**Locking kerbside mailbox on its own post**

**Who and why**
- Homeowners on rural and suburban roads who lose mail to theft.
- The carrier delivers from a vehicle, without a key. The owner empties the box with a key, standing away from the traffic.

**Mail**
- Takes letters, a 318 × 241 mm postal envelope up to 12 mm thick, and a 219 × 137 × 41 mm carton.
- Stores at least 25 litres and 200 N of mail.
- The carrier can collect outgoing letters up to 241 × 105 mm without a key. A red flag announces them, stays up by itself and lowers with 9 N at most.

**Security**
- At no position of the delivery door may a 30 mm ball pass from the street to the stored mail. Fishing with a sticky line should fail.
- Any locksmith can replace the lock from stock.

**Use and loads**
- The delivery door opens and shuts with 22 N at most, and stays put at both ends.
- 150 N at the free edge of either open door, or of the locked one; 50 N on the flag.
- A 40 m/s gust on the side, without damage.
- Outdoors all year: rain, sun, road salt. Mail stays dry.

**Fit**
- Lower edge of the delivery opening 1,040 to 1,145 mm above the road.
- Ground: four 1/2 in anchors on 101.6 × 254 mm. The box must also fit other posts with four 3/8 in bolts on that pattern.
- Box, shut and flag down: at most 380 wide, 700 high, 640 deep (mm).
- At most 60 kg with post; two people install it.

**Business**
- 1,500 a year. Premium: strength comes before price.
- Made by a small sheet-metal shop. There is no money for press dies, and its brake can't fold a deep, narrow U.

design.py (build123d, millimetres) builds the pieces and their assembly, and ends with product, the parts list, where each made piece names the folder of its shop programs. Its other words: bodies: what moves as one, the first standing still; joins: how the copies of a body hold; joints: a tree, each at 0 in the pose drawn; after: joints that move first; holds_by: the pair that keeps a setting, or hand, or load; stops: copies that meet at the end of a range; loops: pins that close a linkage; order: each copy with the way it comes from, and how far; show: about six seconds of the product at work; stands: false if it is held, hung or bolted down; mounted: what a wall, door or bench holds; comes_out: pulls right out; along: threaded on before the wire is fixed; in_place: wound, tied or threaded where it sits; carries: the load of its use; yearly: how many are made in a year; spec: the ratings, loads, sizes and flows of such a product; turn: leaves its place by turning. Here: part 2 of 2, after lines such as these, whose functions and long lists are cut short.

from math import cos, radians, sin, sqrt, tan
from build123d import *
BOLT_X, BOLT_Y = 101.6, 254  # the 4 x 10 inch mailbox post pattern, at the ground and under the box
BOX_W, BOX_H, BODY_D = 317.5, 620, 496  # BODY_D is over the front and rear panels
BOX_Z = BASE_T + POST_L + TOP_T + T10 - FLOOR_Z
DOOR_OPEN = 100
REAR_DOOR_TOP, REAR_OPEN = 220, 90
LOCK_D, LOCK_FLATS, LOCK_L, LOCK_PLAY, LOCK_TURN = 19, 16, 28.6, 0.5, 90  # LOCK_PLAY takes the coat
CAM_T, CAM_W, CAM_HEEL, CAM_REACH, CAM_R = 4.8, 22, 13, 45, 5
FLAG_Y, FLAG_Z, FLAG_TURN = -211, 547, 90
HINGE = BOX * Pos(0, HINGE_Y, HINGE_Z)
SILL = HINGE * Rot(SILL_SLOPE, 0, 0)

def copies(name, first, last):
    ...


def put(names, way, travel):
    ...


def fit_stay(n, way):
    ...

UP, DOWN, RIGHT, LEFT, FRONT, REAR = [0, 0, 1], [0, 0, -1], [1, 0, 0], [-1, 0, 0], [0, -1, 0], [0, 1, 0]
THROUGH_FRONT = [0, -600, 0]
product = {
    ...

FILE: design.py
    "order": [  # every weldment, and the floor, is coated on its own before anything is riveted, glued or bolted to it
        put(["Base plate-1"], UP, 20), put(["Post tube-1"], UP, 20), put(["Top plate-1"], UP, 20),
        {"group": "hopper door", "steps": [
            {"put": ["Delivery door-1"]}, put(["Door leaf-1", "Fixed leaf-1"], REAR, 40), put(["Pocket-1"], REAR, 60),
            put(["Hopper-1"], REAR, 40)]},

        {"group": "front", "steps": [
            {"put": ["Front panel-1"]}, put(["Drip ledge-1"], -SILL.y_axis.direction, 40), put(["Magnet-1"], FRONT, 20),
            {**put(["@hopper door"], FRONT, 260), "turn": {"at": HINGE.position, "axis": RIGHT, "angle": 80}},
            put(copies("Hinge rivet", 1, 6), -SILL.z_axis.direction, 20)]},
        {"group": "hatch", "steps": [
            {"put": ["Rear door-1"]}, put(["Door leaf-2", "Fixed leaf-2"], DOWN, 40), put(["Stay lug-1", "Stay lug-3"], FRONT, 20),
            put(["Lock body-1", "Lock plug-1"], REAR, 60), put(["Lock clip-1"], DOWN, 40),
            put(["Hook cam-1"], FRONT, 20), put(["Cam washer-1"], FRONT, 20), put(["Cam nut-1"], FRONT, 20), put(["Key-1"], REAR, 50)]},
        {"group": "back", "steps": [
            {"put": ["Rear panel-1"]}, put(["Rain lip-1"], REAR, 20), put(["Lock bar-1"], FRONT, 40), put(["Stay lug-2", "Stay lug-4"], DOWN, 40),
            put(["Gusset-1", "Gusset-2"], UP, 40), put(["Magnet-2"], REAR, 20),
            {"put": ["@hatch"], "path": [[-CAM_W / 2 - 1, 0, 0], [0, 0, -20], [0, 60, 0]]},  # the cam hooks into the lock bar
            *fit_stay(1, 1), *fit_stay(2, -1)]},
        {"group": "box", "steps": [
            {"put": ["Shell-1"]}, put(["Left side-1"], LEFT, 20), put(["Baffle-1"], FRONT, 300),
            put(["Bumper-1", "Bumper-2"], DOWN, 20), put(["Floor-1"], DOWN, 40),
            put(copies("Floor rivet", 1, 6), RIGHT, 20), put(copies("Floor rivet", 7, 12), LEFT, 20),
            put(["@back"], REAR, 70),
            put(copies("Panel rivet", 7, 12), RIGHT, 20), put(copies("Panel rivet", 19, 24), LEFT, 20),
            put(copies("Floor rivet", 13, 18), REAR, 20),
            put(copies("Bushing", 1, 2), RIGHT, 20), put(["Flag-1"], RIGHT, 20),
            put(copies("Nylon washer", 1, 2), RIGHT, 20), put(["Wave washer-1"], RIGHT, 20),
            put(copies("Flag screw", 1, 2), RIGHT, 30),
            {"put": copies("Flag nut", 1, 2), "path": [[-20, 0, 0], THROUGH_FRONT]},
            # These bolts and washers go in on site, through the open rear door
            {"put": copies("Box washer", 5, 8), "path": [[0, 0, 40], THROUGH_FRONT]},
            {"put": copies("Box bolt", 1, 4), "path": [[0, 0, 50], THROUGH_FRONT]},
            put(["@front"], FRONT, 260),
            put(copies("Panel rivet", 1, 6), RIGHT, 20), put(copies("Panel rivet", 13, 18), LEFT, 20),
            {"put": ["Roof seal-1", "Roof seal-2"], "in_place": "poured"}]},
        put(["@box"], UP, 40),
        put(copies("Box washer", 1, 4), DOWN, 40), put(copies("Box nut", 1, 4), DOWN, 40),
    ],
    "show": [
        {"move": {"signal": FLAG_TURN}, "seconds": 0.8},
        {"move": {"deliver": DOOR_OPEN}, "seconds": 1.2},
        {"move": {"deliver": 0, "signal": 0}, "seconds": 1.2},
        {"move": {"unlock": LOCK_TURN}, "seconds": 0.5},
        {"move": {"collect": REAR_OPEN}, "seconds": 1},
        {"move": {"collect": 0}, "seconds": 1},
        {"move": {"unlock": 0}, "seconds": 0.5},
    ],
    "carries": [{"on": ["Floor-1"], "newtons": 200}],
    "spec": {
        "loads": [{"joint": "deliver", "newtons": 150}, {"joint": "collect", "newtons": 150}, {"joint": "signal", "newtons": 50},
                  {"on": "Shell-1", "newtons": 400, "way": LEFT, "at": [BOX_W / 2, 0, BOX_Z + BOX_H / 2]}],  # a gust of 40 m/s over the whole side, put at one point
        "mates": [["Base plate-1", f"holes {BOLT_X}x{BOLT_Y}"], ["Floor-1", f"holes {BOLT_X}x{BOLT_Y}"]],
    },
    "stands": False,
    "mounted": ["Base plate-1"],  # on four 1/2 inch anchors, which the installer supplies
}
